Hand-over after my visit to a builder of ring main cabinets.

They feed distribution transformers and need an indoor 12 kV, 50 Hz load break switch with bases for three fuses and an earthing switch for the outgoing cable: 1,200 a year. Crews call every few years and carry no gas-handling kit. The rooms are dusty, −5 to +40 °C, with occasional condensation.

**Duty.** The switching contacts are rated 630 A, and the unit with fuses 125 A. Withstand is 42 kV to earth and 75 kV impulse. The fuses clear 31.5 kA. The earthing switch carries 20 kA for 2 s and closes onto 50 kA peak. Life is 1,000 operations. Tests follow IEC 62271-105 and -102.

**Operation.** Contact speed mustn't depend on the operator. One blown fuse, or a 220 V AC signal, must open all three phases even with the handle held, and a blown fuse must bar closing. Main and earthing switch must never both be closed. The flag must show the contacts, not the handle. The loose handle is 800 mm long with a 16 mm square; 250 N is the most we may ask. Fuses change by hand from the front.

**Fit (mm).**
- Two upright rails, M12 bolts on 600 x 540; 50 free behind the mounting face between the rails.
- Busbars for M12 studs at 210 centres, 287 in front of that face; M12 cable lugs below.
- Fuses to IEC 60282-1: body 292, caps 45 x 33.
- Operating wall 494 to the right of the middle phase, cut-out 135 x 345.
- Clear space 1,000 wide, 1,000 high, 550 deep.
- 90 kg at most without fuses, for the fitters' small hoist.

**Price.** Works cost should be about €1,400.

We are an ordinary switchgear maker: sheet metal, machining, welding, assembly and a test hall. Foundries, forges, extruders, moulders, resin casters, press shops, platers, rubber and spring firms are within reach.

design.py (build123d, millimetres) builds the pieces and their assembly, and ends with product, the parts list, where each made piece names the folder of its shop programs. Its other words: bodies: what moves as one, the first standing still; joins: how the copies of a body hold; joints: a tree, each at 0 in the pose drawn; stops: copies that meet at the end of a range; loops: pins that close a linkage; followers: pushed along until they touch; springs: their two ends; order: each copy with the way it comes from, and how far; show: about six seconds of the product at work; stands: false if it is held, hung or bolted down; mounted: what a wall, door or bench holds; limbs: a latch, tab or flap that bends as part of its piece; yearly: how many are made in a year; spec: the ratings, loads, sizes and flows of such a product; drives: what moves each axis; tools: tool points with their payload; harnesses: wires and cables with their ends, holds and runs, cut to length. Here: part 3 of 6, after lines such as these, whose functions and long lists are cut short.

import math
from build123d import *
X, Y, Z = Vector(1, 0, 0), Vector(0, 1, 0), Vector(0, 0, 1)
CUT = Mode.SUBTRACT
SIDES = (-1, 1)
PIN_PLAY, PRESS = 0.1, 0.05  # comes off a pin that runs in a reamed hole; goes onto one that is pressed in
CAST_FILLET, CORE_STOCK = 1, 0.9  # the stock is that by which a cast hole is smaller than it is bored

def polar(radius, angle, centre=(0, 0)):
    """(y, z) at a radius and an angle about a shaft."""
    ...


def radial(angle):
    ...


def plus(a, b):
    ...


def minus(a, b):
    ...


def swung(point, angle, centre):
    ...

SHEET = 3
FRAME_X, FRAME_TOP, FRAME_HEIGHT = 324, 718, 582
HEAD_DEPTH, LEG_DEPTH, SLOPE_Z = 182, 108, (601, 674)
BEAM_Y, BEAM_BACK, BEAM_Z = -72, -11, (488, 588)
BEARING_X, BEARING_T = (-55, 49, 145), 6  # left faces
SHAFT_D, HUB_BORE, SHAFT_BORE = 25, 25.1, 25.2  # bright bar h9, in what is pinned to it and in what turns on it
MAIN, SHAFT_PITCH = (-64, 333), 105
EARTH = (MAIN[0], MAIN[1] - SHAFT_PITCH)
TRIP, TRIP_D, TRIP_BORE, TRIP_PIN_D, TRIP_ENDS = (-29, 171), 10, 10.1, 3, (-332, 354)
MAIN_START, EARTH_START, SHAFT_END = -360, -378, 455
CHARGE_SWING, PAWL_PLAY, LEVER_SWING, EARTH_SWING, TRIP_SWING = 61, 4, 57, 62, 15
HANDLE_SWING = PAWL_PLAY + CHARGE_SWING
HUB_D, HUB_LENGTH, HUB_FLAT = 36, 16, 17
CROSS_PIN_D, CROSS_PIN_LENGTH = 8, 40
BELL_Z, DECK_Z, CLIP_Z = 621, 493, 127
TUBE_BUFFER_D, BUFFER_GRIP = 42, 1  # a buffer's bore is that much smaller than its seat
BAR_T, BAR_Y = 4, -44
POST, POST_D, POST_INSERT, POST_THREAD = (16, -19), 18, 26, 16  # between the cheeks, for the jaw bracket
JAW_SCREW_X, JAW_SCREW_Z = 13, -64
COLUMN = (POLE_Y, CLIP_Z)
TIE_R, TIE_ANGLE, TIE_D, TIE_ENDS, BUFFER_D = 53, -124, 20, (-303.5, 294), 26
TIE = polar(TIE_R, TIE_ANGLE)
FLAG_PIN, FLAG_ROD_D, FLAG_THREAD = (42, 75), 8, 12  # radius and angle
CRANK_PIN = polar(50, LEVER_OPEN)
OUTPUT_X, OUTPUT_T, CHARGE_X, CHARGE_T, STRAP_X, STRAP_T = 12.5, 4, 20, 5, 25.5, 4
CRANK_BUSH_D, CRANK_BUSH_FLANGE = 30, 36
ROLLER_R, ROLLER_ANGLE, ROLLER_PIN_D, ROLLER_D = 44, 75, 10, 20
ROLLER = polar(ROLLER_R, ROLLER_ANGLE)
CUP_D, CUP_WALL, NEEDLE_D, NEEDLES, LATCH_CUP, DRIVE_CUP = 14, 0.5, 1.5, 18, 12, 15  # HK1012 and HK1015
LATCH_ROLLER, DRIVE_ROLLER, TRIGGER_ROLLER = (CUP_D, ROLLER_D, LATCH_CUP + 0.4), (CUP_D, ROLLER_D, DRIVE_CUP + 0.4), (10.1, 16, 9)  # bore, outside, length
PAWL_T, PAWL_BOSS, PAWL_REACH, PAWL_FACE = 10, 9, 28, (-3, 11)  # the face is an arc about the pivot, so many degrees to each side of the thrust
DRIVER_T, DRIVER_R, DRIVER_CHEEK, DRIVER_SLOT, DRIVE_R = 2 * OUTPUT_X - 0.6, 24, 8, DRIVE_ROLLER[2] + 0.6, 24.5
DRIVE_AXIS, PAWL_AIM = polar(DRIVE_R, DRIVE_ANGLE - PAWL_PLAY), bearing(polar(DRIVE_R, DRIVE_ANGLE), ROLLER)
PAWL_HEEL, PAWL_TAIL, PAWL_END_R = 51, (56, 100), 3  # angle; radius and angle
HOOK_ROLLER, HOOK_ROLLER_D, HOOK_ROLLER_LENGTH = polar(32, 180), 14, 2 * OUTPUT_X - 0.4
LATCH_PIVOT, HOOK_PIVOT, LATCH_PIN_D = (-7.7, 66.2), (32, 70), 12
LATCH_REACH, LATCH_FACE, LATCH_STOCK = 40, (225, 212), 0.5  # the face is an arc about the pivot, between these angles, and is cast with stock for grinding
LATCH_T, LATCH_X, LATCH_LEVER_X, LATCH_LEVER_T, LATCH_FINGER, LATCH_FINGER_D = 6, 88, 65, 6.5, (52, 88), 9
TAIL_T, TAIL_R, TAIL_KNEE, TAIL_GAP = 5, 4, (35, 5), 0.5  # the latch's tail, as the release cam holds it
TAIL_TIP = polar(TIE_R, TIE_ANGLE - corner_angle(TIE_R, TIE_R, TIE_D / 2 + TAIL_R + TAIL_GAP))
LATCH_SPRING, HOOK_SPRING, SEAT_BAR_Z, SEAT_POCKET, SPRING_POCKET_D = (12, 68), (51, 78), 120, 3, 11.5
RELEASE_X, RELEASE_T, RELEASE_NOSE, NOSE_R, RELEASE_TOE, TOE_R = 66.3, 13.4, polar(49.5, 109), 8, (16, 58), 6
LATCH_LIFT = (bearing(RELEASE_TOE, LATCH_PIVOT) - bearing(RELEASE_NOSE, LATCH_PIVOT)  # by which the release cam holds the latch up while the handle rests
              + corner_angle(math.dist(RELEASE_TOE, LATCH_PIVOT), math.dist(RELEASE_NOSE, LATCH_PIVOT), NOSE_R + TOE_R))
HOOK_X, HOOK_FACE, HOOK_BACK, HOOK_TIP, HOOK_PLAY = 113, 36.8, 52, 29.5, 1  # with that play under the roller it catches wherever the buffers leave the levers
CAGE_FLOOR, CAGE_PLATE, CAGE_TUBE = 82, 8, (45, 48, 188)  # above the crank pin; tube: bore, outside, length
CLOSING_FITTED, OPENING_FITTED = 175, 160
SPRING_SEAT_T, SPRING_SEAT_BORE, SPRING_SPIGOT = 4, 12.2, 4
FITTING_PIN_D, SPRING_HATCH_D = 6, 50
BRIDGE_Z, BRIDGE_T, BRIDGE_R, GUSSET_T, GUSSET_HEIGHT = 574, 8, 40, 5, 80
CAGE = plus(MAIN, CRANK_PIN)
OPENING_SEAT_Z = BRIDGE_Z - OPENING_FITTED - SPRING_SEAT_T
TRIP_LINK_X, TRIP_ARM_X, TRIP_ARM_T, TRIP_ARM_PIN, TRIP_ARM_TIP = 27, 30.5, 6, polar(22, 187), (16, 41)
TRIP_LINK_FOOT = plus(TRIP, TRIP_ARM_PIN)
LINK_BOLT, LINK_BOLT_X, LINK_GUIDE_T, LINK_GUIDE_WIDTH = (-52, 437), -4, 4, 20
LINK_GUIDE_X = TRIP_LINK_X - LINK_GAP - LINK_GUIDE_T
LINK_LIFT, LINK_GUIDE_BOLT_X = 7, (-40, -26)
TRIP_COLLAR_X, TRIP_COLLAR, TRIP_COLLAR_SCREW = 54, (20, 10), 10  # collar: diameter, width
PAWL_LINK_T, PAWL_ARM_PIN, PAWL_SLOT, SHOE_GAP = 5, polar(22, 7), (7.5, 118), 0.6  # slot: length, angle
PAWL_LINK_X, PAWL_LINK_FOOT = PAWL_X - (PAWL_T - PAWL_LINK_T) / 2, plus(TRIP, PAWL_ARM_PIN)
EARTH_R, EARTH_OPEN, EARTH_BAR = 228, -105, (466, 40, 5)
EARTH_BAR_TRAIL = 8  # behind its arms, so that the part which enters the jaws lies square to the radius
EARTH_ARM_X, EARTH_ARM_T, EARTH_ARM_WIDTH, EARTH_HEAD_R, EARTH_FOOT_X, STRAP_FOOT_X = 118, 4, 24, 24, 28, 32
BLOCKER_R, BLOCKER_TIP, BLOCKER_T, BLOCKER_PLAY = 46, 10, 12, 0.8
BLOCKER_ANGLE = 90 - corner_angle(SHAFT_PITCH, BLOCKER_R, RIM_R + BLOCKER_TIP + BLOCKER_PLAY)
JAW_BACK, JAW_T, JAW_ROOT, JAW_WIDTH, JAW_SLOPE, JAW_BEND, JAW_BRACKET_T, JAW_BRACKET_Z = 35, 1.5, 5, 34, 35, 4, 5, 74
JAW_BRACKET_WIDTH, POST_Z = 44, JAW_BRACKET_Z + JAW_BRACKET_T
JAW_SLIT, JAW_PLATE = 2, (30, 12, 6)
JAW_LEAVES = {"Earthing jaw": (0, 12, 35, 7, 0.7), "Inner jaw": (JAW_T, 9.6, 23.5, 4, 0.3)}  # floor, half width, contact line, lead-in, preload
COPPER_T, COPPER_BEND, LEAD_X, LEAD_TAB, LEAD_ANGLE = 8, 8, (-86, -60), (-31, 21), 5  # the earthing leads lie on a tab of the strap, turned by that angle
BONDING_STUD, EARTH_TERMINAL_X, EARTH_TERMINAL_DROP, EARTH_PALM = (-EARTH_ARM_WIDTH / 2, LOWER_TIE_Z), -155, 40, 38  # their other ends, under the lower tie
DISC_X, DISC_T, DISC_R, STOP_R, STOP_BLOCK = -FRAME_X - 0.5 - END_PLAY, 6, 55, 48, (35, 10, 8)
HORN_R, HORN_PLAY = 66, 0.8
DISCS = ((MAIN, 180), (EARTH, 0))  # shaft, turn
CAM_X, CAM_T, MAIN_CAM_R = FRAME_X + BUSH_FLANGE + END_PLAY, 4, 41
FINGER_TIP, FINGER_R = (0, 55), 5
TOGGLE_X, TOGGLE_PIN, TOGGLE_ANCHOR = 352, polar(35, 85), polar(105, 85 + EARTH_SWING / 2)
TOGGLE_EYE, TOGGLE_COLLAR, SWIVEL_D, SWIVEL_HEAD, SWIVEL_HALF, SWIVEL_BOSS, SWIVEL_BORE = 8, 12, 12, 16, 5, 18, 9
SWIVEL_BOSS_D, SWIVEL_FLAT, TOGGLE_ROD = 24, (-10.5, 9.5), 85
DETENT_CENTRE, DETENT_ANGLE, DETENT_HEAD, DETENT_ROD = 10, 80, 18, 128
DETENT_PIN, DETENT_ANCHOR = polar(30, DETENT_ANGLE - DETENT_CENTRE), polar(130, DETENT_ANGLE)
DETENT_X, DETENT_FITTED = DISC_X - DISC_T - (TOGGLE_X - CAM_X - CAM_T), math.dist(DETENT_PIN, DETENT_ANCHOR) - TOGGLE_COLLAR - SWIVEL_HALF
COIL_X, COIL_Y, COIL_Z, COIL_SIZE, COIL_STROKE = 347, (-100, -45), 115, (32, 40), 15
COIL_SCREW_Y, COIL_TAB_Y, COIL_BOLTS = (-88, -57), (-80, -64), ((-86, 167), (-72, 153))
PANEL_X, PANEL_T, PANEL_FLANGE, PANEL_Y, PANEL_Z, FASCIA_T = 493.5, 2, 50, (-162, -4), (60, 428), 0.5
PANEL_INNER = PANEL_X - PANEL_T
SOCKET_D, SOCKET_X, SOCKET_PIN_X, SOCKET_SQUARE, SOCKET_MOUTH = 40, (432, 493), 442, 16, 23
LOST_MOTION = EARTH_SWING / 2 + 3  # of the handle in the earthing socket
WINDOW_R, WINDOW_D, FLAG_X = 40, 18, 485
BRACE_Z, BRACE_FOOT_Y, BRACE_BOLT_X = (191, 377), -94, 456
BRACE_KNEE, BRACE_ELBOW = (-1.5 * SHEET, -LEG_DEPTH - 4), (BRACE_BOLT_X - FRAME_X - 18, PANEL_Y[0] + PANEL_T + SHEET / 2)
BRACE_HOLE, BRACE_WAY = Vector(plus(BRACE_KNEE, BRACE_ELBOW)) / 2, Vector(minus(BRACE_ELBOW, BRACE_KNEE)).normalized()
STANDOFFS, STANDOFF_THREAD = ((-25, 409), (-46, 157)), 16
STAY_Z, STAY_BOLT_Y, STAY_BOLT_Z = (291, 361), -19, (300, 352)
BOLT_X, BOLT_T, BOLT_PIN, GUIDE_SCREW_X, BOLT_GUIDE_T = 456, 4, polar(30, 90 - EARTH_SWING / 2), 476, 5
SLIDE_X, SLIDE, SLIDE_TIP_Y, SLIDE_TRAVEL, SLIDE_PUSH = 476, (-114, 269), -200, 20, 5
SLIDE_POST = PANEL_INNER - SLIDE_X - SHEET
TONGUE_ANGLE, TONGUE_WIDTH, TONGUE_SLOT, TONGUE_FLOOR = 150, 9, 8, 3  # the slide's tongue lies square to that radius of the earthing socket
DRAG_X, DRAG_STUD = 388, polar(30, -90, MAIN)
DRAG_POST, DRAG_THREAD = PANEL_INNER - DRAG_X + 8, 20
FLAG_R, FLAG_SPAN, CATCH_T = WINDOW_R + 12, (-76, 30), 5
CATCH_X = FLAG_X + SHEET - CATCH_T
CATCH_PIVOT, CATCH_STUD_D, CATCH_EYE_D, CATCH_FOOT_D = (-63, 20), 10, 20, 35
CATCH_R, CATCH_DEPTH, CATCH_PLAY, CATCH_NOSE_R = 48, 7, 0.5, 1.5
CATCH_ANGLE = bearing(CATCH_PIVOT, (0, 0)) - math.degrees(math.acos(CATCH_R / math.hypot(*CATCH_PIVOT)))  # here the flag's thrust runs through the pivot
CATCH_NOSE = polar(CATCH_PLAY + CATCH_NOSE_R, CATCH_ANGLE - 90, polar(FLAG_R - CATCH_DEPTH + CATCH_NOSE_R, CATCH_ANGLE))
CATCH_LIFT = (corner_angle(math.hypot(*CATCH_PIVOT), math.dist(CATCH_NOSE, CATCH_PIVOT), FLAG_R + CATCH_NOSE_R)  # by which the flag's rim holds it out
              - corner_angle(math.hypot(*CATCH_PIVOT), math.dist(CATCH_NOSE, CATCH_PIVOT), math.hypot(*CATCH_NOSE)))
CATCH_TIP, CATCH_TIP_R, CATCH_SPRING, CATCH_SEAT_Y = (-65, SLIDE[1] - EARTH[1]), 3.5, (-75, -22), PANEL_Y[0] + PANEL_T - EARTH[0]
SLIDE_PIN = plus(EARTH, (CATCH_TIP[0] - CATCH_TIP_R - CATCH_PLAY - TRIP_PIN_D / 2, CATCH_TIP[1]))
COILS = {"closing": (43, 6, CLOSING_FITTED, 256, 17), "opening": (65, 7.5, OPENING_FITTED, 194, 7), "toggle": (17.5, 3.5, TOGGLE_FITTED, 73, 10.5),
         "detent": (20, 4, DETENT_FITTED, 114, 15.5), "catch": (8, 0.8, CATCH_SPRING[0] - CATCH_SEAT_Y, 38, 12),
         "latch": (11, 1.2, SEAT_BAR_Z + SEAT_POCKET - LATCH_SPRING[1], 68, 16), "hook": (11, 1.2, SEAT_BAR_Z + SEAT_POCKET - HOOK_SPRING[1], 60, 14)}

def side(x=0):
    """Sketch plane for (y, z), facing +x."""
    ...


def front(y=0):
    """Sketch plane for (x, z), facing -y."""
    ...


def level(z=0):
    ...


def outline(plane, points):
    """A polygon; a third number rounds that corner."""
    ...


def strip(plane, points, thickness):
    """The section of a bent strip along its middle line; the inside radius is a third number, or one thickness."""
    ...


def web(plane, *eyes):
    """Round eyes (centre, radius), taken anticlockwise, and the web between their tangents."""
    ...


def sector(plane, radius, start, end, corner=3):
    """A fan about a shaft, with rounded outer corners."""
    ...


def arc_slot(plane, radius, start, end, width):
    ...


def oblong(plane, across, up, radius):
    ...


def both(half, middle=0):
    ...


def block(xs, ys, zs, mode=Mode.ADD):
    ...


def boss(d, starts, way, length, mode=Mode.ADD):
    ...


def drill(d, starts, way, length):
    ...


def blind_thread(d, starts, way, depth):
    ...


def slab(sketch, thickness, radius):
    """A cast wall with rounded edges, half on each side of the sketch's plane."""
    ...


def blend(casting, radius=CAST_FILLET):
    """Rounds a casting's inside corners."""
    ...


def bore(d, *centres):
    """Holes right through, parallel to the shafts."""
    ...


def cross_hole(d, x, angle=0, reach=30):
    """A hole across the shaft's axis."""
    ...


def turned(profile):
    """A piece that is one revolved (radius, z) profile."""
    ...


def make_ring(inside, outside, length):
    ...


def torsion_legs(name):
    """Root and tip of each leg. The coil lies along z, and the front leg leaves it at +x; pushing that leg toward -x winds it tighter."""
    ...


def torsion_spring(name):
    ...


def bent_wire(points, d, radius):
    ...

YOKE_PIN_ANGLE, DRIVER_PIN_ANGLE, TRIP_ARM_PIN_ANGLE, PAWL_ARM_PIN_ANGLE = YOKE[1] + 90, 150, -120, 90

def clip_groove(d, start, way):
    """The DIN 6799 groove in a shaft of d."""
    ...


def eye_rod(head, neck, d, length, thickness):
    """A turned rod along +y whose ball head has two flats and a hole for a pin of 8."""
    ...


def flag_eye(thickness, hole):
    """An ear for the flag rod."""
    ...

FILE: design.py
def make_tie_buffer():
    return make_ring(TIE_D - BUFFER_GRIP, BUFFER_D, 14)


# ---------------------------------------------------------------- Spring unit


def pinned_bore(x, machined):
    bore(HUB_BORE - CORE_STOCK * (not machined), (0, 0))
    if machined:
        cross_hole(CROSS_PIN_D, x, DRIVER_PIN_ANGLE)


def driver_slot():
    """The room for the drive roller, open to the front."""
    with BuildPart() as slot:
        slab(web(side(), *[(plus(DRIVE_AXIS, (y, 0)), ROLLER_D / 2 + 0.5) for y in (0, -4 * ROLLER_D)]), DRIVER_SLOT, CAST_FILLET)
    return slot.part


def make_driver(machined=True):
    """Pinned to the shaft. Its roller drives the charging crank only through the pawl, which rests on its hub."""
    with BuildPart() as driver:
        boss(2 * DRIVER_R, [(-DRIVER_T / 2, 0, 0)], X, DRIVER_T)
        extrude(web(side(), ((0, 0), DRIVER_CHEEK + 4), (DRIVE_AXIS, DRIVER_CHEEK)), DRIVER_T / 2, both=True)
        blend(driver, 1.8)
        add(driver_slot(), mode=CUT)
        pinned_bore(0, machined)
        if machined:
            bore(ROLLER_PIN_D, DRIVE_AXIS)
    return driver.part


def make_pawl(machined=True):
    """On needles about the roller pin. Pressed on its tail, it leaves the drive roller in any position of the handle, and drops in again only when the handle is right back."""
    face = [polar(PAWL_REACH + 2 * LATCH_STOCK, PAWL_AIM + angle) for angle in PAWL_FACE]
    heel, tail = (minus(end, ROLLER) for end in (polar(DRIVER_R + PAWL_END_R, PAWL_HEEL), polar(*PAWL_TAIL)))
    with BuildPart() as pawl:
        extrude(outline(side(), [(0, 0), heel, *face, polar(PAWL_BOSS - 0.5, PAWL_AIM + 90)]), PAWL_T / 2, both=True)
        boss(2 * (PAWL_REACH + LATCH_STOCK * (not machined)), [(-PAWL_T / 2, 0, 0)], X, PAWL_T, Mode.INTERSECT)
        for end in (heel, tail):
            extrude(web(side(), ((0, 0), PAWL_BOSS), (end, PAWL_END_R)), PAWL_T / 2, both=True)
        bore(CUP_D, (0, 0))
    return pawl.part


def make_pawl_spring():
    return torsion_spring("pawl")


def make_charging_plate():
    """Turns on the shaft in a bush. Its heel drives the tie bar open."""
    _, *spring_end = (PAWL_SPRING_AT * Rot(0, 0, 1.9) * Pos(torsion_legs("pawl")[1][1])).position  # the pawl spring's hook bears on one side of its hole
    with BuildPart() as plate:
        extrude(web(side(), (ROLLER, 11), (CRANK_PIN, 12), (polar(TIE_R, TIE_ANGLE + 20), 11), ((0, 0), 23)), CHARGE_T / 2, both=True)
        extrude(arc_slot(side(), TIE_R, TIE_ANGLE - CHARGE_SWING, TIE_ANGLE, TIE_D + 0.2), CHARGE_T, both=True, mode=CUT)
        bore(CRANK_BUSH_D, (0, 0))
        bore(ROLLER_PIN_D, ROLLER, CRANK_PIN)
        bore(2, minus(spring_end, MAIN))
    return plate.part


def make_crank_bush():
    """Its flange keeps the charging plate off the output plate."""
    r, seat, top = HUB_BORE / 2, (CRANK_BUSH_D + PRESS) / 2, CHARGE_X - OUTPUT_X - OUTPUT_T - 0.2
    return turned([(r, -CHARGE_T), (seat - 0.4, -CHARGE_T), (seat, 0.4 - CHARGE_T), (seat, 0), (CRANK_BUSH_FLANGE / 2, 0), (CRANK_BUSH_FLANGE / 2, top), (r, top)])


def make_output_plate():
    """Loose on the shaft, threaded on the tie bar."""
    with BuildPart() as plate:
        extrude(web(side(), ((0, 0), 20), (CRANK_PIN, 11), (TIE, 16), (HOOK_ROLLER, 9)), OUTPUT_T / 2, both=True)
        bore(SHAFT_BORE, (0, 0))
        bore(TIE_D + 0.2, TIE)
        bore(10, CRANK_PIN)
        bore(8, HOOK_ROLLER)
    return plate.part


def make_output_pin():
    """Flush with the output plates, so that the cage pins pass it; a spring pin holds it in the rod's eye."""
    half = OUTPUT_X + OUTPUT_T - 0.3
    with BuildPart() as pin:
        boss(10 - PIN_PLAY, [(-half, 0, 0)], X, 2 * half)
        chamfer(pin.edges().filter_by(GeomType.CIRCLE), 0.3)
        cross_hole(TRIP_PIN_D, 0)
    return pin.part


def roller(inside, outside, length):
    r, rim, edge = inside / 2, outside / 2, 0.5
    return turned([(r, 0), (rim - edge, 0), (rim, edge), (rim, length - edge), (rim - edge, length), (r, length)])


def make_drive_roller():
    """Runs on needles, so that the trip gear draws the pawl from under its 7 kN."""
    return roller(*DRIVE_ROLLER)


def make_trigger_roller():
    return roller(*TRIGGER_ROLLER)


def make_latch_roller():
    """Runs on needles, so that the trip gear draws the latch from under its 2 kN."""
    return roller(*LATCH_ROLLER)


def make_hook_roller():
    return roller(8, HOOK_ROLLER_D, HOOK_ROLLER_LENGTH)


def spring_spigot(seat):
    """Points, from the rear forward, of the tongue that centres a latch spring."""
    y, z = seat
    return [(y + 2.5, z), (y + 2, z + 6), (y - 2, z + 6), (y - 2.5, z)]


def make_trip_latch(machined=True):
    """Its blade drops behind the roller and props the charged crank; the release cam lifts its toe, the trip link its finger. x = 0 is the blade's left face.

    While the levers stand open its tail lies on the tie bar and keeps the blade up. So it catches only once the closing spring has fired, and can never fire the crank alone.
    """
    tip = [polar(LATCH_REACH + 2 * LATCH_STOCK, angle, LATCH_PIVOT) for angle in LATCH_FACE]
    seat = [(18, LATCH_SPRING[1]), *spring_spigot(LATCH_SPRING), (-7, LATCH_SPRING[1])]
    blade = [(-7, 58), *tip, (17, 59), *[swung(p, LATCH_LIFT, LATCH_PIVOT) for p in seat]]
    finger, toe, knee, arm = minus(LATCH_FINGER, LATCH_PIVOT), minus(RELEASE_TOE, LATCH_PIVOT), (24, 22), LATCH_LEVER_X - LATCH_X
    bow, heel = (minus(swung(p, LATCH_LIFT, LATCH_PIVOT), LATCH_PIVOT) for p in (TAIL_KNEE, TAIL_TIP))
    with BuildPart() as latch:
        extrude(outline(side(), [minus(p, LATCH_PIVOT) for p in blade]), LATCH_T)
        boss(2 * (LATCH_REACH + LATCH_STOCK * (not machined)), [(0, 0, 0)], X, LATCH_T, Mode.INTERSECT)
        boss(21, [(LATCH_T, 0, 0)], -X, LATCH_X + LATCH_T - BEARING_X[1] - BEARING_T - 0.2)
        for end in (((0, 0), 9), (finger, 7), (toe, TOE_R)):
            extrude(web(side(arm), (knee, 5.5), end), LATCH_LEVER_T)
        boss(LATCH_FINGER_D, [(arm, *finger)], -X, LATCH_LEVER_X - TRIP_LINK_X + 3)
        blend(latch)
        for end in ((toe, TOE_R - 1), (heel, TAIL_R)):
            extrude(web(side(arm), (bow, TAIL_R + 1), end), -TAIL_T)
        bore(LATCH_PIN_D - CORE_STOCK * (not machined), (0, 0))
    return latch.part

def make_closing_hook():
    """Holds the levers open until the charging crank's trigger roller pushes it back."""
    throat, nose = HOOK_ROLLER[0] + HOOK_ROLLER_D / 2, -HOOK_ROLLER_D / 2 - HOOK_PLAY
    shape = [(32, 64), (HOOK_FACE, 54, 4), (HOOK_FACE, 22), (throat, 14, 10), (throat, nose, 3.5), (HOOK_TIP, nose), (HOOK_TIP, nose - 2), (43, -27, 3), (49, -25, 3), (HOOK_BACK, nose, 20),
             (HOOK_BACK, 64, 4), (58, 70, 3), (58, HOOK_SPRING[1]), *spring_spigot(HOOK_SPRING), (32, HOOK_SPRING[1])]
    with BuildPart() as hook:
        extrude(outline(side(), [(*minus(p, HOOK_PIVOT), *p[2:]) for p in shape]), LATCH_T / 2, both=True)
        boss(22, [(-LATCH_T / 2, 0, 0)], X, LATCH_T)
        bore(LATCH_PIN_D, (0, 0))
    return hook.part


def make_release_cam(machined=True):
    """Lifts the trip latch in the last 4 degrees of the handle's way back, where the drive roller is out of the pawl's reach."""
    with BuildPart() as cam:
        boss(41, [(0, 0, 0)], X, RELEASE_T)
        extrude(web(side(), ((0, 0), 16), (RELEASE_NOSE, NOSE_R)), 5.5)
        blend(cam)
        pinned_bore(RELEASE_T / 2, machined)
    return cam.part


def make_trip_link():
    """About its foot. The shoulder lifts the latch, which can also rise alone; the slot runs on the guide's bolt."""
    shoulder, (y, z) = MAIN[1] + LATCH_FINGER[1] - LATCH_FINGER_D / 2, LINK_BOLT
    head = [(-4, shoulder, 2), (y + 11, shoulder, 4), (y + 11, z + 11, 8), (y - 11, z + 11, 8), (y - 11, shoulder, 10), (-15, shoulder - 20, 10), (-22, MAIN[1] + TIE[1], 40)]
    with BuildPart() as link:
        extrude(outline(side(), [(-5, 0), (5, 0), *[(*minus(p, TRIP_LINK_FOOT), p[2]) for p in head]]), SHEET)
        boss(13, [(0, 0, 0)], X, SHEET)
        extrude(web(side(), *[(minus((y, end), TRIP_LINK_FOOT), 4.2) for end in (z + 0.5, z - LINK_LIFT)]), SHEET, mode=CUT)
        bore(6.2, (0, 0))
    return link.part


def make_link_guide():
    """Hangs under the middle beam; y = 0 is its middle."""
    middle = LINK_GUIDE_T / 2
    foot, knee, leg = BEAM_Z[0] - middle, LINK_GUIDE_BOLT_X[1] + 17, LINK_GUIDE_X + middle
    with BuildPart() as guide:
        extrude(strip(front(), [(LINK_GUIDE_BOLT_X[0] - 8, foot), (knee, foot), (leg, LINK_BOLT[1] + 17), (leg, LINK_BOLT[1] - 11)], LINK_GUIDE_T), LINK_GUIDE_WIDTH / 2, both=True)
        drill(6.6, [(x, 0, BEAM_Z[0]) for x in LINK_GUIDE_BOLT_X], -Z, LINK_GUIDE_T)
        bore(8, (0, LINK_BOLT[1]))  # M8
    return guide.part


def trip_shaft_arm(*ends):
    extrude(web(side(), ((0, 0), 8.5), *ends), TRIP_ARM_T / 2, both=True)
    bore(TRIP_BORE, (0, 0))


def make_trip_arm():
    with BuildPart() as arm:
        trip_shaft_arm((TRIP_ARM_PIN, 6.5), (TRIP_ARM_TIP, 3))
        bore(6, TRIP_ARM_PIN)
        cross_hole(TRIP_PIN_D, 0, TRIP_ARM_PIN_ANGLE)
    return arm.part


def make_pawl_arm():
    with BuildPart() as arm:
        trip_shaft_arm((PAWL_ARM_PIN, 6.5))
        bore(6, PAWL_ARM_PIN)
        cross_hole(TRIP_PIN_D, 0, PAWL_ARM_PIN_ANGLE)
    return arm.part


def make_pawl_link():
    """Its shoe lies over the whole way of the pawl's tail. The trip shaft pulls it down, and its slanted slot on the hook's pin draws it forward."""
    (y, z), back = minus(PAWL_LINK_FOOT, MAIN), -MAIN[0] - 0.5
    head = [(back, -52, 40), (back, 44, 40), (47, 89, 12), (27, 89, 12), (5, 69, 3), (5, 50), (48, 20), (48, -48, 40)]
    with BuildPart() as link:
        extrude(outline(side(), [(y - 5, z + 2), (y + 5, z - 2), *head]), PAWL_LINK_T / 2, both=True)
        boss(16, [(-PAWL_LINK_T / 2, y, z)], X, PAWL_LINK_T)
        extrude(sector(side(), PAWL_TAIL[0] + PAWL_END_R + SHOE_GAP, 85, PAWL_TAIL[1] + CHARGE_SWING + 10), PAWL_LINK_T, both=True, mode=CUT)
        extrude(web(side(), *[(polar(run, PAWL_SLOT[1], HOOK_PIVOT), LATCH_PIN_D / 2 + 0.1) for run in (-1, PAWL_SLOT[0])]), PAWL_LINK_T, both=True, mode=CUT)
        bore(6.2, (y, z))
    return link.part


def make_trip_collar():
    """Its screw sets it on the shaft and takes the leg of the return spring."""
    d, width = TRIP_COLLAR
    with BuildPart() as collar:
        boss(d, [(-width / 2, 0, 0)], X, width)
        chamfer(collar.edges().filter_by(GeomType.CIRCLE), 0.5)
        bore(TRIP_BORE, (0, 0))
        drill(5, [(0, 0, 0)], Z, d)  # M5
    return collar.part


def make_trip_spring():
    """Resets the trip shaft and the striker flaps, whichever way up the switch is mounted."""
    return torsion_spring("trip")


def make_coil_lever():
    """Its fork takes the pin of the trip coil's plunger."""
    reach = COIL_Z - TRIP[1]
    with BuildPart() as lever:
        trip_shaft_arm(((0, reach), 6.5))
        cross_hole(TRIP_PIN_D, 0)
        extrude(web(side(), ((0, reach + 1), 2.1), ((0, reach - 8), 2.1)), TRIP_ARM_T, both=True, mode=CUT)
    return lever.part


def make_cage_strap():
    top = OPENING_SEAT_Z - CAGE[1]
    with BuildPart() as strap:
        extrude(outline(side(), [(-12, -12, 10), (12, -12, 10), (12, top), (-12, top)]), STRAP_T / 2, both=True)
        bore(10, (0, 0))
    return strap.part


def make_cage_floor():
    """The closing rod sways in its hole."""
    with BuildPart() as plate:
        extrude(oblong(level(), both(STRAP_X), both(CAGE_TUBE[1] / 2), 12), CAGE_PLATE)
        drill(22, [(0, 0, 0)], Z, CAGE_PLATE)
    return plate.part


def make_cage_tube():
    """Guides the closing spring inside it and the opening spring round it. A fitter's pin in the cross hole holds the opening spring clear of the bridge until the shaft is in."""
    with BuildPart() as tube:
        add(make_ring(*CAGE_TUBE))
        with Locations((0, 0, round(BRIDGE_Z - FITTING_PIN_D / 2 - 1 - CAGE[1] - CAGE_FLOOR - CAGE_PLATE))):
            cross_hole(FITTING_PIN_D, 0)
    return tube.part


CLOSING_SEAT = CAGE_FLOOR + CAGE_PLATE + CLOSING_FITTED
TAKE_UP = COILS["closing"][3] - CLOSING_FITTED
CLOSING_ROD = CLOSING_SEAT + SPRING_SEAT_T + TAKE_UP + 10
EYE_WIDTH, EYE_DEPTH, EYE_TOP, EYE_THREAD, CLOSING_THREAD = 2 * OUTPUT_X - 1, 16, 30, 13, TAKE_UP + 19


def make_closing_rod():
    """M10 into its eye, M12 at its top. The nut starts on the free spring and draws it down, and lets it right out before it leaves the thread."""
    foot = EYE_TOP - EYE_THREAD
    spigot = [(0, foot), (4, foot), (5, foot + 1), (5, EYE_TOP - 3), (3.9, EYE_TOP - 3), (3.9, EYE_TOP)]
    return turned([*spigot, (6, EYE_TOP), (6, CLOSING_ROD - 1), (5, CLOSING_ROD), (0, CLOSING_ROD)])


def make_rod_eye():
    with BuildPart() as eye:
        block(both(EYE_WIDTH / 2), both(EYE_DEPTH / 2), (-12, EYE_TOP))
        bore(10, (0, 0))
        cross_hole(TRIP_PIN_D, 0)
        blind_thread(10, [(0, 0, EYE_TOP)], -Z, EYE_THREAD + 3)
    return eye.part


def make_closing_seat():
    outer, wire = COILS["closing"][:2]
    r, rim, spigot = SPRING_SEAT_BORE / 2, CAGE_TUBE[0] / 2 - 0.5, outer / 2 - wire - 0.5
    return turned([(r, -SPRING_SEAT_T), (rim, -SPRING_SEAT_T), (rim, 0), (spigot, 0), (spigot - 1, SPRING_SPIGOT), (r, SPRING_SPIGOT)])


def make_opening_seat():
    return make_ring(CAGE_TUBE[1] + 0.2, COILS["opening"][0], SPRING_SEAT_T)


def coil_spring(name):
    outer, wire, fitted = COILS[name][:3]
    return make_ring(outer - 2 * wire, outer, fitted)


def make_closing_spring():
    """Preset, with ground ends. It still has 1,240 N when the contacts are closed, which presses each tube home with 73 N."""
    return coil_spring("closing")


def make_opening_spring():
    return coil_spring("opening")


def make_latch_spring():
    return coil_spring("latch")


def make_hook_spring():
    return coil_spring("hook")


# ---------------------------------------------------------------- Earthing switch and interlock


def make_earthing_hub():
    with BuildPart() as hub:
        boss(CROSS_PIN_LENGTH, [(-HUB_LENGTH / 2, 0, 0)], X, HUB_LENGTH)
        bore(HUB_BORE, (0, 0))
        cross_hole(CROSS_PIN_D, 0, 90)
    return hub.part


def earthing_leg(thickness, bend, hole, hole_x):
    """Along -y from the middle of its hub, the foot bent outward."""
    middle, foot = HUB_LENGTH / 2 + thickness / 2, EARTH_BAR[2] / 2 + thickness / 2 - EARTH_R
    extrude(strip(level(), [(middle, 0), (middle, foot, bend), (hole_x + 10, foot)], thickness), EARTH_ARM_WIDTH / 2, both=True)
    drill(hole, [(hole_x, -EARTH_R, 0)], Y, 2 * thickness)


def make_earthing_arm():
    with BuildPart() as arm:
        earthing_leg(EARTH_ARM_T, 7.5, 6.6, EARTH_FOOT_X)
        extrude(web(side(HUB_LENGTH / 2), ((0, 0), EARTH_HEAD_R), ((-40, 0), 11)), EARTH_ARM_T)
        bore(SHAFT_BORE + 0.2, (0, 0))
    return arm.part


def make_earthing_strap():
    """The fourth arm, of copper. It takes the current from the bar to the leads on its tab, past the hubs and the shaft."""
    (y, z), face, half, turn = LEAD_TAB, HUB_LENGTH / 2, EARTH_ARM_WIDTH / 2, Rot(X=EARTH_OPEN - LEAD_ANGLE)
    middle, tab, root = face + COPPER_T / 2, y + COPPER_T / 2, y + COPPER_T + COPPER_BEND + 1
    with BuildPart() as strap:
        earthing_leg(COPPER_T, COPPER_BEND, 9, STRAP_FOOT_X)
        extrude(turn * outline(side(face), [(root, z + half), (root, z - half), (-20, 0, 5), (-20, -24, 18), (28, -24, 18), (28, z - half, 20), (8, z + half, 20)]), COPPER_T, dir=X)
        extrude(turn * strip(level(z), [(middle, root + 1), (middle, tab, COPPER_BEND), (LEAD_X[1] + EARTH_ARM_X + 12, tab)], COPPER_T), half, both=True)
        with Locations(turn):
            drill(9, [(x + EARTH_ARM_X, y, z) for x in LEAD_X], Y, COPPER_T)
        bore(SHAFT_BORE + 0.2, (0, 0))
    return strap.part


def make_earth_terminal():
    """Under the lower tie, it joins both leads to the cabinet's earth bar, so that no fault current crosses the frame. It is narrow where the arms pass."""
    middle, back = -COPPER_T / 2, EARTH_ARM_WIDTH / 2
    with BuildPart() as terminal:
        extrude(strip(front(back), [(LEAD_X[1] + 12, middle), (EARTH_TERMINAL_X, middle, COPPER_BEND), (EARTH_TERMINAL_X, -EARTH_TERMINAL_DROP - 16)], COPPER_T), EARTH_PALM, dir=-Y)
        extrude(oblong(level(), (-EARTH_ARM_X - HUB_LENGTH, 0), (-EARTH_PALM, -back), 4), -COPPER_T, mode=CUT)
        drill(9, [(x, 0, 0) for x in LEAD_X], -Z, COPPER_T)
        bore(13, (back - EARTH_PALM / 2, -EARTH_TERMINAL_DROP))  # for M12
    return terminal.part


def make_blocking_cam():
    """Meets the tie crank's rim square on unless the contacts are really open, wherever the handle stands; once past, it keeps them open."""
    with BuildPart() as cam:
        extrude(web(side(), ((0, 0), 20.5), (polar(BLOCKER_R, BLOCKER_ANGLE), BLOCKER_TIP)), BLOCKER_T / 2, both=True)
        bore(HUB_BORE, (0, 0))
        cross_hole(CROSS_PIN_D, 0, BLOCKER_ANGLE - 90)
    return cam.part


EARTH_ARMS, STRAP_BOLT_X = ((-EARTH_ARM_X, -1), (EARTH_ARM_X, -1), (EARTH_ARM_X, 1)), STRAP_FOOT_X - EARTH_ARM_X  # hub, side
EARTH_BOLT_X = [x + s * EARTH_FOOT_X for x, s in EARTH_ARMS]


def make_earthing_bar():
    length, width, thickness = EARTH_BAR
    with BuildPart() as bar:
        extrude(oblong(side(), both(thickness / 2), both(width / 2, -EARTH_BAR_TRAIL), 2), length / 2, both=True)
        drill(6.6, [(x, -thickness, 0) for x in EARTH_BOLT_X], Y, 2 * thickness)
        drill(9, [(STRAP_BOLT_X, -thickness, 0)], Y, 2 * thickness)
    return bar.part


def jaw_leaf(name):
    """The bracket is z = 0 and the mouth opens to +z. Two nested leaves press eight fingers, 192 mm2 in all, on the bar; 20 kA for 2 s bring them to 220 C, and they keep their temper to 475."""
    floor, half, contact, lead_in, preload = JAW_LEAVES[name]
    slope = math.radians(JAW_SLOPE)
    apex = EARTH_BAR[2] / 2 + JAW_T / 2 - preload - (JAW_BEND + JAW_T / 2) * (1 / math.cos(slope) - 1)
    leg = [(half, floor + JAW_T / 2, 2.5), (half, contact - (half - apex) / math.tan(slope), JAW_BEND), (apex, contact, JAW_BEND), (apex + lead_in * math.tan(slope), contact + lead_in)]
    with BuildPart() as jaw:
        extrude(strip(side(), [(-p[0], *p[1:]) for p in leg[::-1]] + leg, JAW_T), JAW_WIDTH / 2, both=True)
        extrude(web(front(), ((0, JAW_ROOT + 3), JAW_SLIT / 2), ((0, 2 * JAW_BACK), JAW_SLIT / 2)), 2 * half, both=True, mode=CUT)
        drill(6.6, [(0, 0, floor)], Z, JAW_T)
    return jaw.part


def make_earthing_jaw():
    return jaw_leaf("Earthing jaw")


def make_inner_jaw():
    return jaw_leaf("Inner jaw")


def make_jaw_plate():
    """Lies in the inner jaw, where no spanner reaches, and presses both leaves on the bracket over their width."""
    length, width, thickness = JAW_PLATE
    with BuildPart() as plate:
        block(both(length / 2), both(width / 2), (0, thickness))
        drill(6, [(0, 0, 0)], Z, thickness)  # M6
    return plate.part


EARTH_CLOSED = EARTH_OPEN + EARTH_SWING
JAW = polar(JAW_BACK - EARTH_BAR_TRAIL, EARTH_CLOSED + 90, polar(EARTH_R, EARTH_CLOSED, EARTH))
JAW_WAY = radial(EARTH_CLOSED - 90)


def make_jaw_bracket():
    """Screwed under the column's two posts, it carries the earthing jaw and backs the lower terminal below its window; in the column's coordinates."""
    seat = minus(polar(JAW_BRACKET_T / 2, EARTH_CLOSED + 90, JAW), COLUMN)
    back, shelf = BAR_Y + BAR_T + JAW_BRACKET_T / 2, JAW_BRACKET_Z - CLIP_Z + JAW_BRACKET_T / 2
    knee = polar((shelf - seat[1]) / math.sin(math.radians(EARTH_CLOSED)), EARTH_CLOSED, seat)
    with BuildPart() as bracket:
        extrude(strip(side(), [(back, JAW_SCREW_Z - 9), (back, shelf), knee, polar(-10, EARTH_CLOSED, seat)], JAW_BRACKET_T), JAW_BRACKET_WIDTH / 2, both=True)
        chamfer(bracket.faces().sort_by(Axis((0, 0, 0), radial(EARTH_CLOSED)))[0].edges().sort_by(SortBy.LENGTH)[:2], 7)
        drill(6.6, [(x, BAR_Y, JAW_SCREW_Z) for x in both(JAW_SCREW_X)], Y, 10)
        drill(6.6, [(x, POST[1], POST_Z - CLIP_Z) for x in both(POST[0])], -Z, JAW_BRACKET_T)
        face = Plane((0, *minus(JAW, COLUMN)), x_dir=X, z_dir=-JAW_WAY)
        extrude(web(face, *[((0, end), 3.3) for end in both(1.5)]), JAW_BRACKET_T, mode=CUT)  # the jaw is set to the bar in this slot
    return bracket.part


def make_cam_hub():
    """Also the shaft's collar. The cross screw seats on the flat and bears in both walls."""
    with BuildPart() as hub:
        boss(HUB_D, [(-HUB_LENGTH / 2, 0, 0)], X, HUB_LENGTH)
        chamfer(hub.edges().filter_by(GeomType.CIRCLE), 0.6)
        block(both(HUB_LENGTH), (-HUB_D, -HUB_FLAT), both(HUB_D), CUT)
        bore(HUB_BORE, (0, 0))
        cross_hole(8.2, 0)
    return hub.part


def make_main_cam():
    """Loose on the shaft, it turns with the flag rod. Its finger works the auxiliary switch; the lobe balances the finger."""
    with BuildPart() as cam:
        extrude(sector(side(), MAIN_CAM_R, -125, -65, 10), CAM_T)
        extrude(web(side(), ((0, 0), 10), (FINGER_TIP, FINGER_R)), CAM_T)
        boss(HUB_D + 4, [(0, 0, 0)], X, CAM_T)
        flag_eye(CAM_T, FLAG_ROD_D + 0.1)
        bore(SHAFT_BORE + 0.1, (0, 0))
    return cam.part


def make_toggle_crank():
    with BuildPart() as crank:
        extrude(web(side(), ((0, 0), HUB_D / 2 + 2), (TOGGLE_PIN, 10)), CAM_T)
        bore(SHAFT_BORE + 0.2, (0, 0))
        bore(8, TOGGLE_PIN)
    return crank.part


def crank_stud(d, plate, shoulder, eye):
    """Welded through a plate whose face is z = 0; an eye runs on it behind a clip."""
    with BuildPart() as stud:
        boss(d - PIN_PLAY, [(0, 0, -plate)], Z, plate + shoulder + eye + 3.5)
        chamfer(stud.edges().filter_by(GeomType.CIRCLE), 0.5)
        boss(d + 3, [(0, 0, 0)], Z, shoulder)
        clip_groove(d, (0, 0, shoulder + eye + 0.4), Z)
    return stud.part


def make_toggle_stud():
    return crank_stud(8, CAM_T, TOGGLE_X - TOGGLE_EYE / 2 - 0.2 - CAM_X - CAM_T, TOGGLE_EYE)


def make_toggle_rod(head=SWIVEL_HEAD, length=TOGGLE_ROD):
    """The spring sits on the shoulder of its head."""
    with BuildPart() as rod:
        eye_rod(head, TOGGLE_COLLAR, SWIVEL_BORE - 0.2, length, TOGGLE_EYE)
    return rod.part


def make_toggle_swivel(head=SWIVEL_HEAD, reach=TOGGLE_X - FRAME_X):
    """Turns in the side plate; the toggle rod slides through its head along y."""
    plate, r = -reach, head / 2
    end = plate - SHEET - SWIVEL_BOSS - 0.2
    with BuildPart() as swivel:
        boss(head, [(r, 0, 0)], -X, r - plate - 0.2)
        boss(SWIVEL_D - PIN_PLAY, [(0, 0, 0)], -X, 3 - end)
        chamfer(swivel.edges().sort_by(Axis.X)[0], 0.5)
        for s in SIDES:
            block(SWIVEL_FLAT, (s * SWIVEL_HALF, s * r), both(r), CUT)
        drill(SWIVEL_BORE, [(0, -r, 0)], Y, head)
        clip_groove(SWIVEL_D, (end, 0, 0), -X)
    return swivel.part


def make_toggle_spring():
    """Past centre it throws the bar into the jaws with 6 J, of which the blade's weight and the jaws take 4 to 5."""
    return coil_spring("toggle")


def make_detent_rod():
    return make_toggle_rod(DETENT_HEAD, DETENT_ROD)


def make_detent_swivel():
    return make_toggle_swivel(DETENT_HEAD, -DETENT_X - FRAME_X)


def make_detent_spring():
    """Holds the operating shaft at the closed end with 18 Nm, and takes 14 J before a handle that is let go could reach the release."""
    return coil_spring("detent")


def interlock_disc(swing):
    """Its horn swings into the hollow of the other disc and locks that shaft; the notch opposite meets the stop block at both ends of the swing."""
    (length, width, _), first, last = STOP_BLOCK, -90, -90 - swing
    root, tip = STOP_R - width / 2 - 5, 2 * STOP_R
    flank = lambda r, angle, way: polar(length / 2, angle + 90 * way, polar(r, angle))
    with BuildSketch(side()) as blank:
        Circle(DISC_R)
        add(sector(level(), HORN_R, 90 - swing, 90, 4))
        with Locations((0, SHAFT_PITCH)):
            Circle(HORN_R + HORN_PLAY, mode=CUT)
        fillet([corner for corner in blank.vertices() if abs(math.hypot(corner.X, corner.Y - SHAFT_PITCH) - HORN_R - HORN_PLAY) < 0.1], 4)
    with BuildPart() as plate:
        extrude(blank.sketch, DISC_T)
        extrude(outline(side(), [(*flank(root, first, 1), 5), flank(tip, first, 1), flank(tip, last, -1), (*flank(root, last, -1), 5), polar(root, (first + last) / 2)]), DISC_T, mode=CUT)
        bore(SHAFT_BORE + 0.2, (0, 0))
    return plate.part


def make_interlock_disc():
    """It also carries the detent's stud."""
    stud = swung(DETENT_PIN, -DISCS[0][1], (0, 0))
    with BuildPart() as plate:
        add(interlock_disc(HANDLE_SWING))
        boss(20, [(0, *stud)], X, DISC_T)
        bore(8, stud)
    return plate.part


def make_earthing_disc():
    return interlock_disc(EARTH_SWING)


# ---------------------------------------------------------------- Panel


def panel_openings():
    bore(SOCKET_D + 1, MAIN, EARTH)
    bore(WINDOW_D, polar(WINDOW_R, 0, MAIN), polar(WINDOW_R, 0, EARTH))


PANEL_STUDS = [*STANDOFFS, *[(STAY_BOLT_Y, z) for z in STAY_BOLT_Z]]


def make_panel():
    """x = 0 is its face."""
    middle, near = PANEL_T / 2, PANEL_Y[0]
    with BuildPart() as panel:
        extrude(strip(level(PANEL_Z[0]), [(-PANEL_FLANGE, near + middle), (-middle, near + middle), (-middle, PANEL_Y[1])], PANEL_T), PANEL_Z[1] - PANEL_Z[0])
        panel_openings()
        drill(9, [(BRACE_BOLT_X - PANEL_X, near, z) for z in BRACE_Z], Y, PANEL_T)
        drill(10, [(BRACE_BOLT_X - PANEL_X, near, BRACE_Z[0] - 36)], Y, PANEL_T)
        drill(4.5, [(GUIDE_SCREW_X - PANEL_X, near, EARTH[1])], Y, PANEL_T)
        block((BOLT_X - 9 - PANEL_X, BOLT_X + 6 - PANEL_X), (near, near + PANEL_T), both(12, EARTH[1]), CUT)
        block(both(1.8, SLIDE_X + SHEET / 2 - PANEL_X), (near, near + PANEL_T), both(11.3, SLIDE[1]), CUT)
    return panel.part


def make_fascia():
    with BuildPart() as fascia:
        block((0, FASCIA_T), (PANEL_Y[0] + 2 * PANEL_T, PANEL_Y[1]), PANEL_Z)
        panel_openings()
    return fascia.part


def make_panel_brace():
    """From inside the side plate, whose outer face is x = 0, to the back of the panel's flange."""
    bolt, square = BRACE_BOLT_X - FRAME_X, Z.cross(BRACE_WAY)
    with BuildPart() as brace:
        extrude(strip(level(), [(BRACE_KNEE[0], BRACE_FOOT_Y + 10), BRACE_KNEE, BRACE_ELBOW, (bolt + 12, BRACE_ELBOW[1])], SHEET), 10, both=True)
        drill(6.6, [(0, BRACE_FOOT_Y, 0)], -X, 10)
        drill(9, [(bolt, PANEL_Y[0], 0)], Y, 10)
        drill(4, [BRACE_HOLE - square * SHEET], square, 2 * SHEET)  # for a cable tie
    return brace.part


def make_panel_stay():
    span, middle = PANEL_INNER - FRAME_X, PANEL_T / 2
    with BuildPart() as stay:
        extrude(strip(level(STAY_Z[0]), [(middle, -30), (middle, PANEL_Y[1] - middle), (span - middle, PANEL_Y[1] - middle), (span - middle, -30)], PANEL_T), STAY_Z[1] - STAY_Z[0])
        bore(6.6, *[(STAY_BOLT_Y, z) for z in STAY_BOLT_Z])
        swivel = plus(EARTH, TOGGLE_ANCHOR)
        extrude(web(side(), *[(end, SWIVEL_HEAD / 2 + 1) for end in (swivel, (-30, swivel[1]))]), PANEL_T, mode=CUT)
    return stay.part


def make_standoff():
    length = PANEL_INNER - FRAME_X
    with BuildPart() as standoff:
        boss(12, [(0, 0, 0)], Z, length)
        chamfer(standoff.edges().filter_by(GeomType.CIRCLE), 0.5)
        blind_thread(6, [(0, 0, 0)], Z, STANDOFF_THREAD)
        blind_thread(6, [(0, 0, length)], -Z, STANDOFF_THREAD)
    return standoff.part


TONGUE_X, TONGUE_ANGLES = SLIDE_X + SHEET / 2 - SHAFT_END, (TONGUE_ANGLE, TONGUE_ANGLE - EARTH_SWING)


def square_drive(plane, play):
    """What the handle's square sweeps as it turns through its play."""
    with BuildSketch(plane) as sketch:
        for turn in both(play / 2):
            Rectangle(SOCKET_SQUARE, SOCKET_SQUARE, rotation=turn)
        for corner in (45, 135, 225, 315) if play else ():
            add(sector(level(), SOCKET_SQUARE / math.sqrt(2), *both(play / 2, corner), 0))
    return sketch.sketch


def make_handle_socket(play=0):
    """x = 0 is the shaft's end."""
    start, end = (x - SHAFT_END for x in SOCKET_X)
    with BuildPart() as socket:
        boss(SOCKET_D, [(start, 0, 0)], X, end - start)
        chamfer(socket.edges().filter_by(GeomType.CIRCLE), 1)
        drill(HUB_BORE, [(start, 0, 0)], X, 1 - start)
        drill(SOCKET_MOUTH, [(end, 0, 0)], -X, end - TONGUE_X + TONGUE_SLOT / 2)  # guides the handle's shank
        extrude(square_drive(side(), play), end, mode=CUT)
        cross_hole(CROSS_PIN_D, SOCKET_PIN_X - SHAFT_END, 90)
    return socket.part


def make_earthing_socket():
    """The handle only brings the toggle to centre: from there the blade runs ahead of it, at the spring's speed, and can't be held back.

    At either end of its swing a slot lets the lock slide's tongue in front of the square.
    """
    with BuildPart() as socket:
        add(make_handle_socket(LOST_MOTION))
        with Locations([Rot(X=-angle) for angle in TONGUE_ANGLES]):
            block(both(TONGUE_SLOT / 2, TONGUE_X), (-SOCKET_D, -TONGUE_FLOOR), both(SOCKET_D), CUT)
    return socket.part


def make_position_flag():
    """Hangs on the flag rod and turns freely on its socket."""
    with BuildPart() as flag:
        extrude(sector(side(), FLAG_R, *FLAG_SPAN), SHEET)
        boss(SOCKET_D + 9, [(0, 0, 0)], X, SHEET)
        flag_eye(SHEET, FLAG_ROD_D + 0.1)
        bore(SOCKET_D + 0.3, (0, 0))
    return flag.part


def make_earthing_flag():
    """Welded to its socket. The catch rides on its rim, and drops behind its lower edge when the blade is home."""
    with BuildPart() as flag:
        extrude(sector(side(), FLAG_R, CATCH_ANGLE - EARTH_SWING, FLAG_SPAN[1], 1), CATCH_T)
        boss(SOCKET_D + 12, [(0, 0, 0)], X, CATCH_T)
        bore(SOCKET_D + 0.3, (0, 0))
    return flag.part


def make_earthing_catch():
    """Holds the closed blade against the 250 Nm of a fault's first peak. To open, the lock slide is pressed in, whose pin lifts it by its tip."""
    out = lambda point, *radius: (*swung(point, CATCH_LIFT, CATCH_PIVOT), *radius)
    on_rim = lambda run: polar(run, CATCH_ANGLE + 100, polar(FLAG_R, CATCH_ANGLE + 10))  # the throat lies on the flag's rim
    (y, z), face = CATCH_SPRING, lambda radius: polar(CATCH_PLAY, CATCH_ANGLE - 90, polar(radius, CATCH_ANGLE))
    tooth = [out(polar(60, CATCH_ANGLE - 15), 5), out(polar(CATCH_NOSE_R - 0.1, CATCH_ANGLE - 140, CATCH_NOSE)), out(face(FLAG_R - CATCH_DEPTH + CATCH_NOSE_R)), out(face(FLAG_R + 2), 1), out(on_rim(-3)), out(on_rim(19), 10)]
    back = [(CATCH_PIVOT[0] - 9, CATCH_PIVOT[1]), (y, z + 6, 3), (y, z + 1.7), (y - 5, z + 1.5), (y - 5, z - 1.5), (y, z - 1.7), (y, z - 10, 4)]
    with BuildPart() as catch:
        extrude(outline(side(), [*back, *tooth, CATCH_PIVOT]), CATCH_T)
        extrude(web(side(), (CATCH_PIVOT, CATCH_EYE_D / 2), (out(CATCH_TIP), CATCH_TIP_R)), CATCH_T)
        boss(2 * CATCH_NOSE_R, [(0, *out(CATCH_NOSE))], X, CATCH_T)
        bore(CATCH_STUD_D, CATCH_PIVOT)
    return catch.part


def make_catch_stud():
    """Its wide foot is welded to the back of the panel, and spreads the catch's load over the thin sheet."""
    foot = PANEL_INNER - CATCH_X - CATCH_T - 0.2
    with BuildPart() as stud:
        boss(CATCH_STUD_D - PIN_PLAY, [(0, 0, 0)], Z, foot + CATCH_T + 3.5)
        chamfer(stud.edges().sort_by(Axis.Z)[-1], 0.5)
        boss(CATCH_EYE_D, [(0, 0, 0)], Z, foot)
        boss(CATCH_FOOT_D, [(0, 0, 0)], Z, PANEL_T)
        clip_groove(CATCH_STUD_D, (0, 0, foot + CATCH_T + 0.4), Z)
    return stud.part


def make_catch_spring():
    return coil_spring("catch")


def make_bolt_crank():
    with BuildPart() as crank:
        extrude(web(side(), ((0, 0), SOCKET_D / 2 + 4.5), (BOLT_PIN, 7)), SHEET)
        bore(SOCKET_D + 0.2, (0, 0))
        bore(6, BOLT_PIN)
    return crank.part


def make_bolt_stud():
    return crank_stud(6, SHEET, 1.8, BOLT_T)


def make_door_bolt():
    """Holds the cabinet's door shut until the earthing switch is closed; about the earthing shaft."""
    y, z = BOLT_PIN
    with BuildPart() as bolt:
        extrude(outline(side(), [(y, z + 7), (-64, z + 7, 6), (-80, 10, 3), (-131, 10, 3), (-131, -10, 3), (-72, -10, 6), (-56, z - 4, 3), (y, z - 4)]), BOLT_T)
        boss(14, [(0, y, z)], X, BOLT_T)
        bore(6.2, BOLT_PIN)
    return bolt.part


def make_bolt_guide():
    """Behind the flange, about its screw."""
    with BuildPart() as guide:
        extrude(oblong(front(), (-32, 9), both(17), 2), -BOLT_GUIDE_T)
        block((-32, BOLT_X + BOLT_T + 0.8 - GUIDE_SCREW_X), (0, BOLT_GUIDE_T), both(10.6), CUT)
        drill(4, [(0, 0, 0)], Y, BOLT_GUIDE_T)  # M4
    return guide.part

def make_lock_slide():
    """About its post. Pulled out and padlocked, its tongue keeps the handle out of the earthing socket, so that no torque comes on it. Pressed in, it lifts the earthing catch."""
    middle, tip, half, axis = SHEET / 2, SLIDE_TIP_Y - SLIDE[0], 11, minus(EARTH, SLIDE)
    (across, up), near = polar(1, TONGUE_ANGLE), SOCKET_D / 2 + 1.5
    edge = lambda reach, z: (axis[0] + (reach - up * (z - axis[1])) / across, z, 2)
    tongue = [edge(near, -half), edge(near, axis[1]), edge(near + TONGUE_WIDTH, axis[1]), edge(near + TONGUE_WIDTH, half)]
    with BuildPart() as slide:
        extrude(strip(level(), [(middle, 0), (middle, tip), (middle + 16, tip)], SHEET), half, both=True)
        extrude(outline(side(), [(0, half), (0, -half), *tongue]), SHEET)
        extrude(web(side(), ((0.3 - SLIDE_PUSH, 0), 3.3), ((SLIDE_TRAVEL - 0.3, 0), 3.3)), SHEET, mode=CUT)
        drill(7, [(0, PANEL_Y[0] - SLIDE[0] + SLIDE_TRAVEL - 5, 0)], X, SHEET)  # for the padlock
        bore(TRIP_PIN_D, minus(SLIDE_PIN, SLIDE))
    return slide.part


def make_slide_post():
    """Welded to the back of the panel."""
    return make_ring(6, 12, SLIDE_POST)  # M6


def make_drag_post():
    """Welded to the back of the panel; M5 at its free end."""
    return turned([(0, 0), (3, 0), (3, DRAG_POST - DRAG_THREAD), (2.5, DRAG_POST - DRAG_THREAD), (2.5, DRAG_POST - 0.5), (2, DRAG_POST), (0, DRAG_POST)])


def drag_path():
    eye, wire, preload = 3.6, 2, 0.3
    lean = math.degrees(math.asin((SHAFT_D / 2 + wire / 2 - preload - eye) / math.dist(MAIN, DRAG_STUD)))
    path = [(0, -1, eye), (0, eye, eye), (0, eye, -eye), (0, -eye, -eye), (0, -eye, 9), (18, -eye, 54)]
    return [Vector(p).rotate(Axis.X, lean) for p in path], wire, 3.2


def make_drag_spring():
    """Clamped on its post, it bears on the operating shaft and takes up its play."""
    return bent_wire(*drag_path())


def make_coil_bracket():
    """x = 0 lies on the side plate."""
    shelf, top, near, brow = COIL_Z - COIL_SIZE[1] / 2 - SHEET / 2, COIL_BOLTS[0][1] + 10, COIL_Y[0] - 2, -LEG_DEPTH - 12
    with BuildPart() as bracket:
        extrude(strip(front(COIL_Y[1] + 5), [(SHEET / 2, top), (SHEET / 2, shelf), (45, shelf)], SHEET), COIL_Y[1] + 5 - near)
        extrude(outline(side(), [(near, COIL_Z), (near, top), (brow, top, 3), (brow, top - 20, 10)]), SHEET)
        block((0, SHEET), (STANDOFFS[1][0] - 8, 0), (STANDOFFS[1][1] - 10, top), CUT)
        bore(6.6, *COIL_BOLTS)
        drill(4.5, [(COIL_X - FRAME_X, y, shelf - SHEET) for y in COIL_SCREW_Y], Z, 2 * SHEET)
    return bracket.part


# ---------------------------------------------------------------- Bought units


def make_coil_frame():
    """The trip coil's axis is y; y = 0 is its front."""
    (width, height), length = COIL_SIZE, COIL_Y[1] - COIL_Y[0]
    with BuildPart() as frame:
        extrude(oblong(side(), (0, length), both(height / 2), 3), width / 2, both=True)
        block(both(width), (3, length - 3), both(height / 2 - 4), CUT)
        block(both(13), (10, 46), (height / 2, height / 2 + 11))  # terminal box
        for y in COIL_TAB_Y:
            block(both(3.15, 5), both(0.4, y - COIL_Y[0]), (height / 2 + 11, height / 2 + 19))
        drill(12.2, [(0, 0, 0)], Y, 3)
        drill(6.2, [(0, 0, 0)], Y, length)
        drill(4, [(0, y - COIL_Y[0], -height / 2) for y in COIL_SCREW_Y], Z, 4)  # M4
    return frame.part


def make_coil_winding():
    return make_ring(14.2, 29, COIL_Y[1] - COIL_Y[0] - 6)


def make_coil_plunger():
    """Along z, with a clevis at its tail."""
    core_end, pin = COIL_Y[1] - COIL_Y[0] - 3 - COIL_STROKE, TRIP[0] - COIL_Y[0]
    with BuildPart() as plunger:
        revolve(outline(front(), [(0, -22), (4, -22, 1), (4, -COIL_STROKE - 2), (10, -COIL_STROKE - 2), (10, -COIL_STROKE), (6, -COIL_STROKE), (6, 3), (7, 3), (7, core_end), (3, core_end), (3, pin - 12), (0, pin - 12)]), Axis.Z)
        block(both(7), both(5), (pin - 14, pin + 5))
        block(both(TRIP_ARM_T / 2 + 0.3), both(5), (pin - 10, pin + 5), CUT)
        boss(4, [(-7, 0, pin)], X, 14)
    return plunger.part
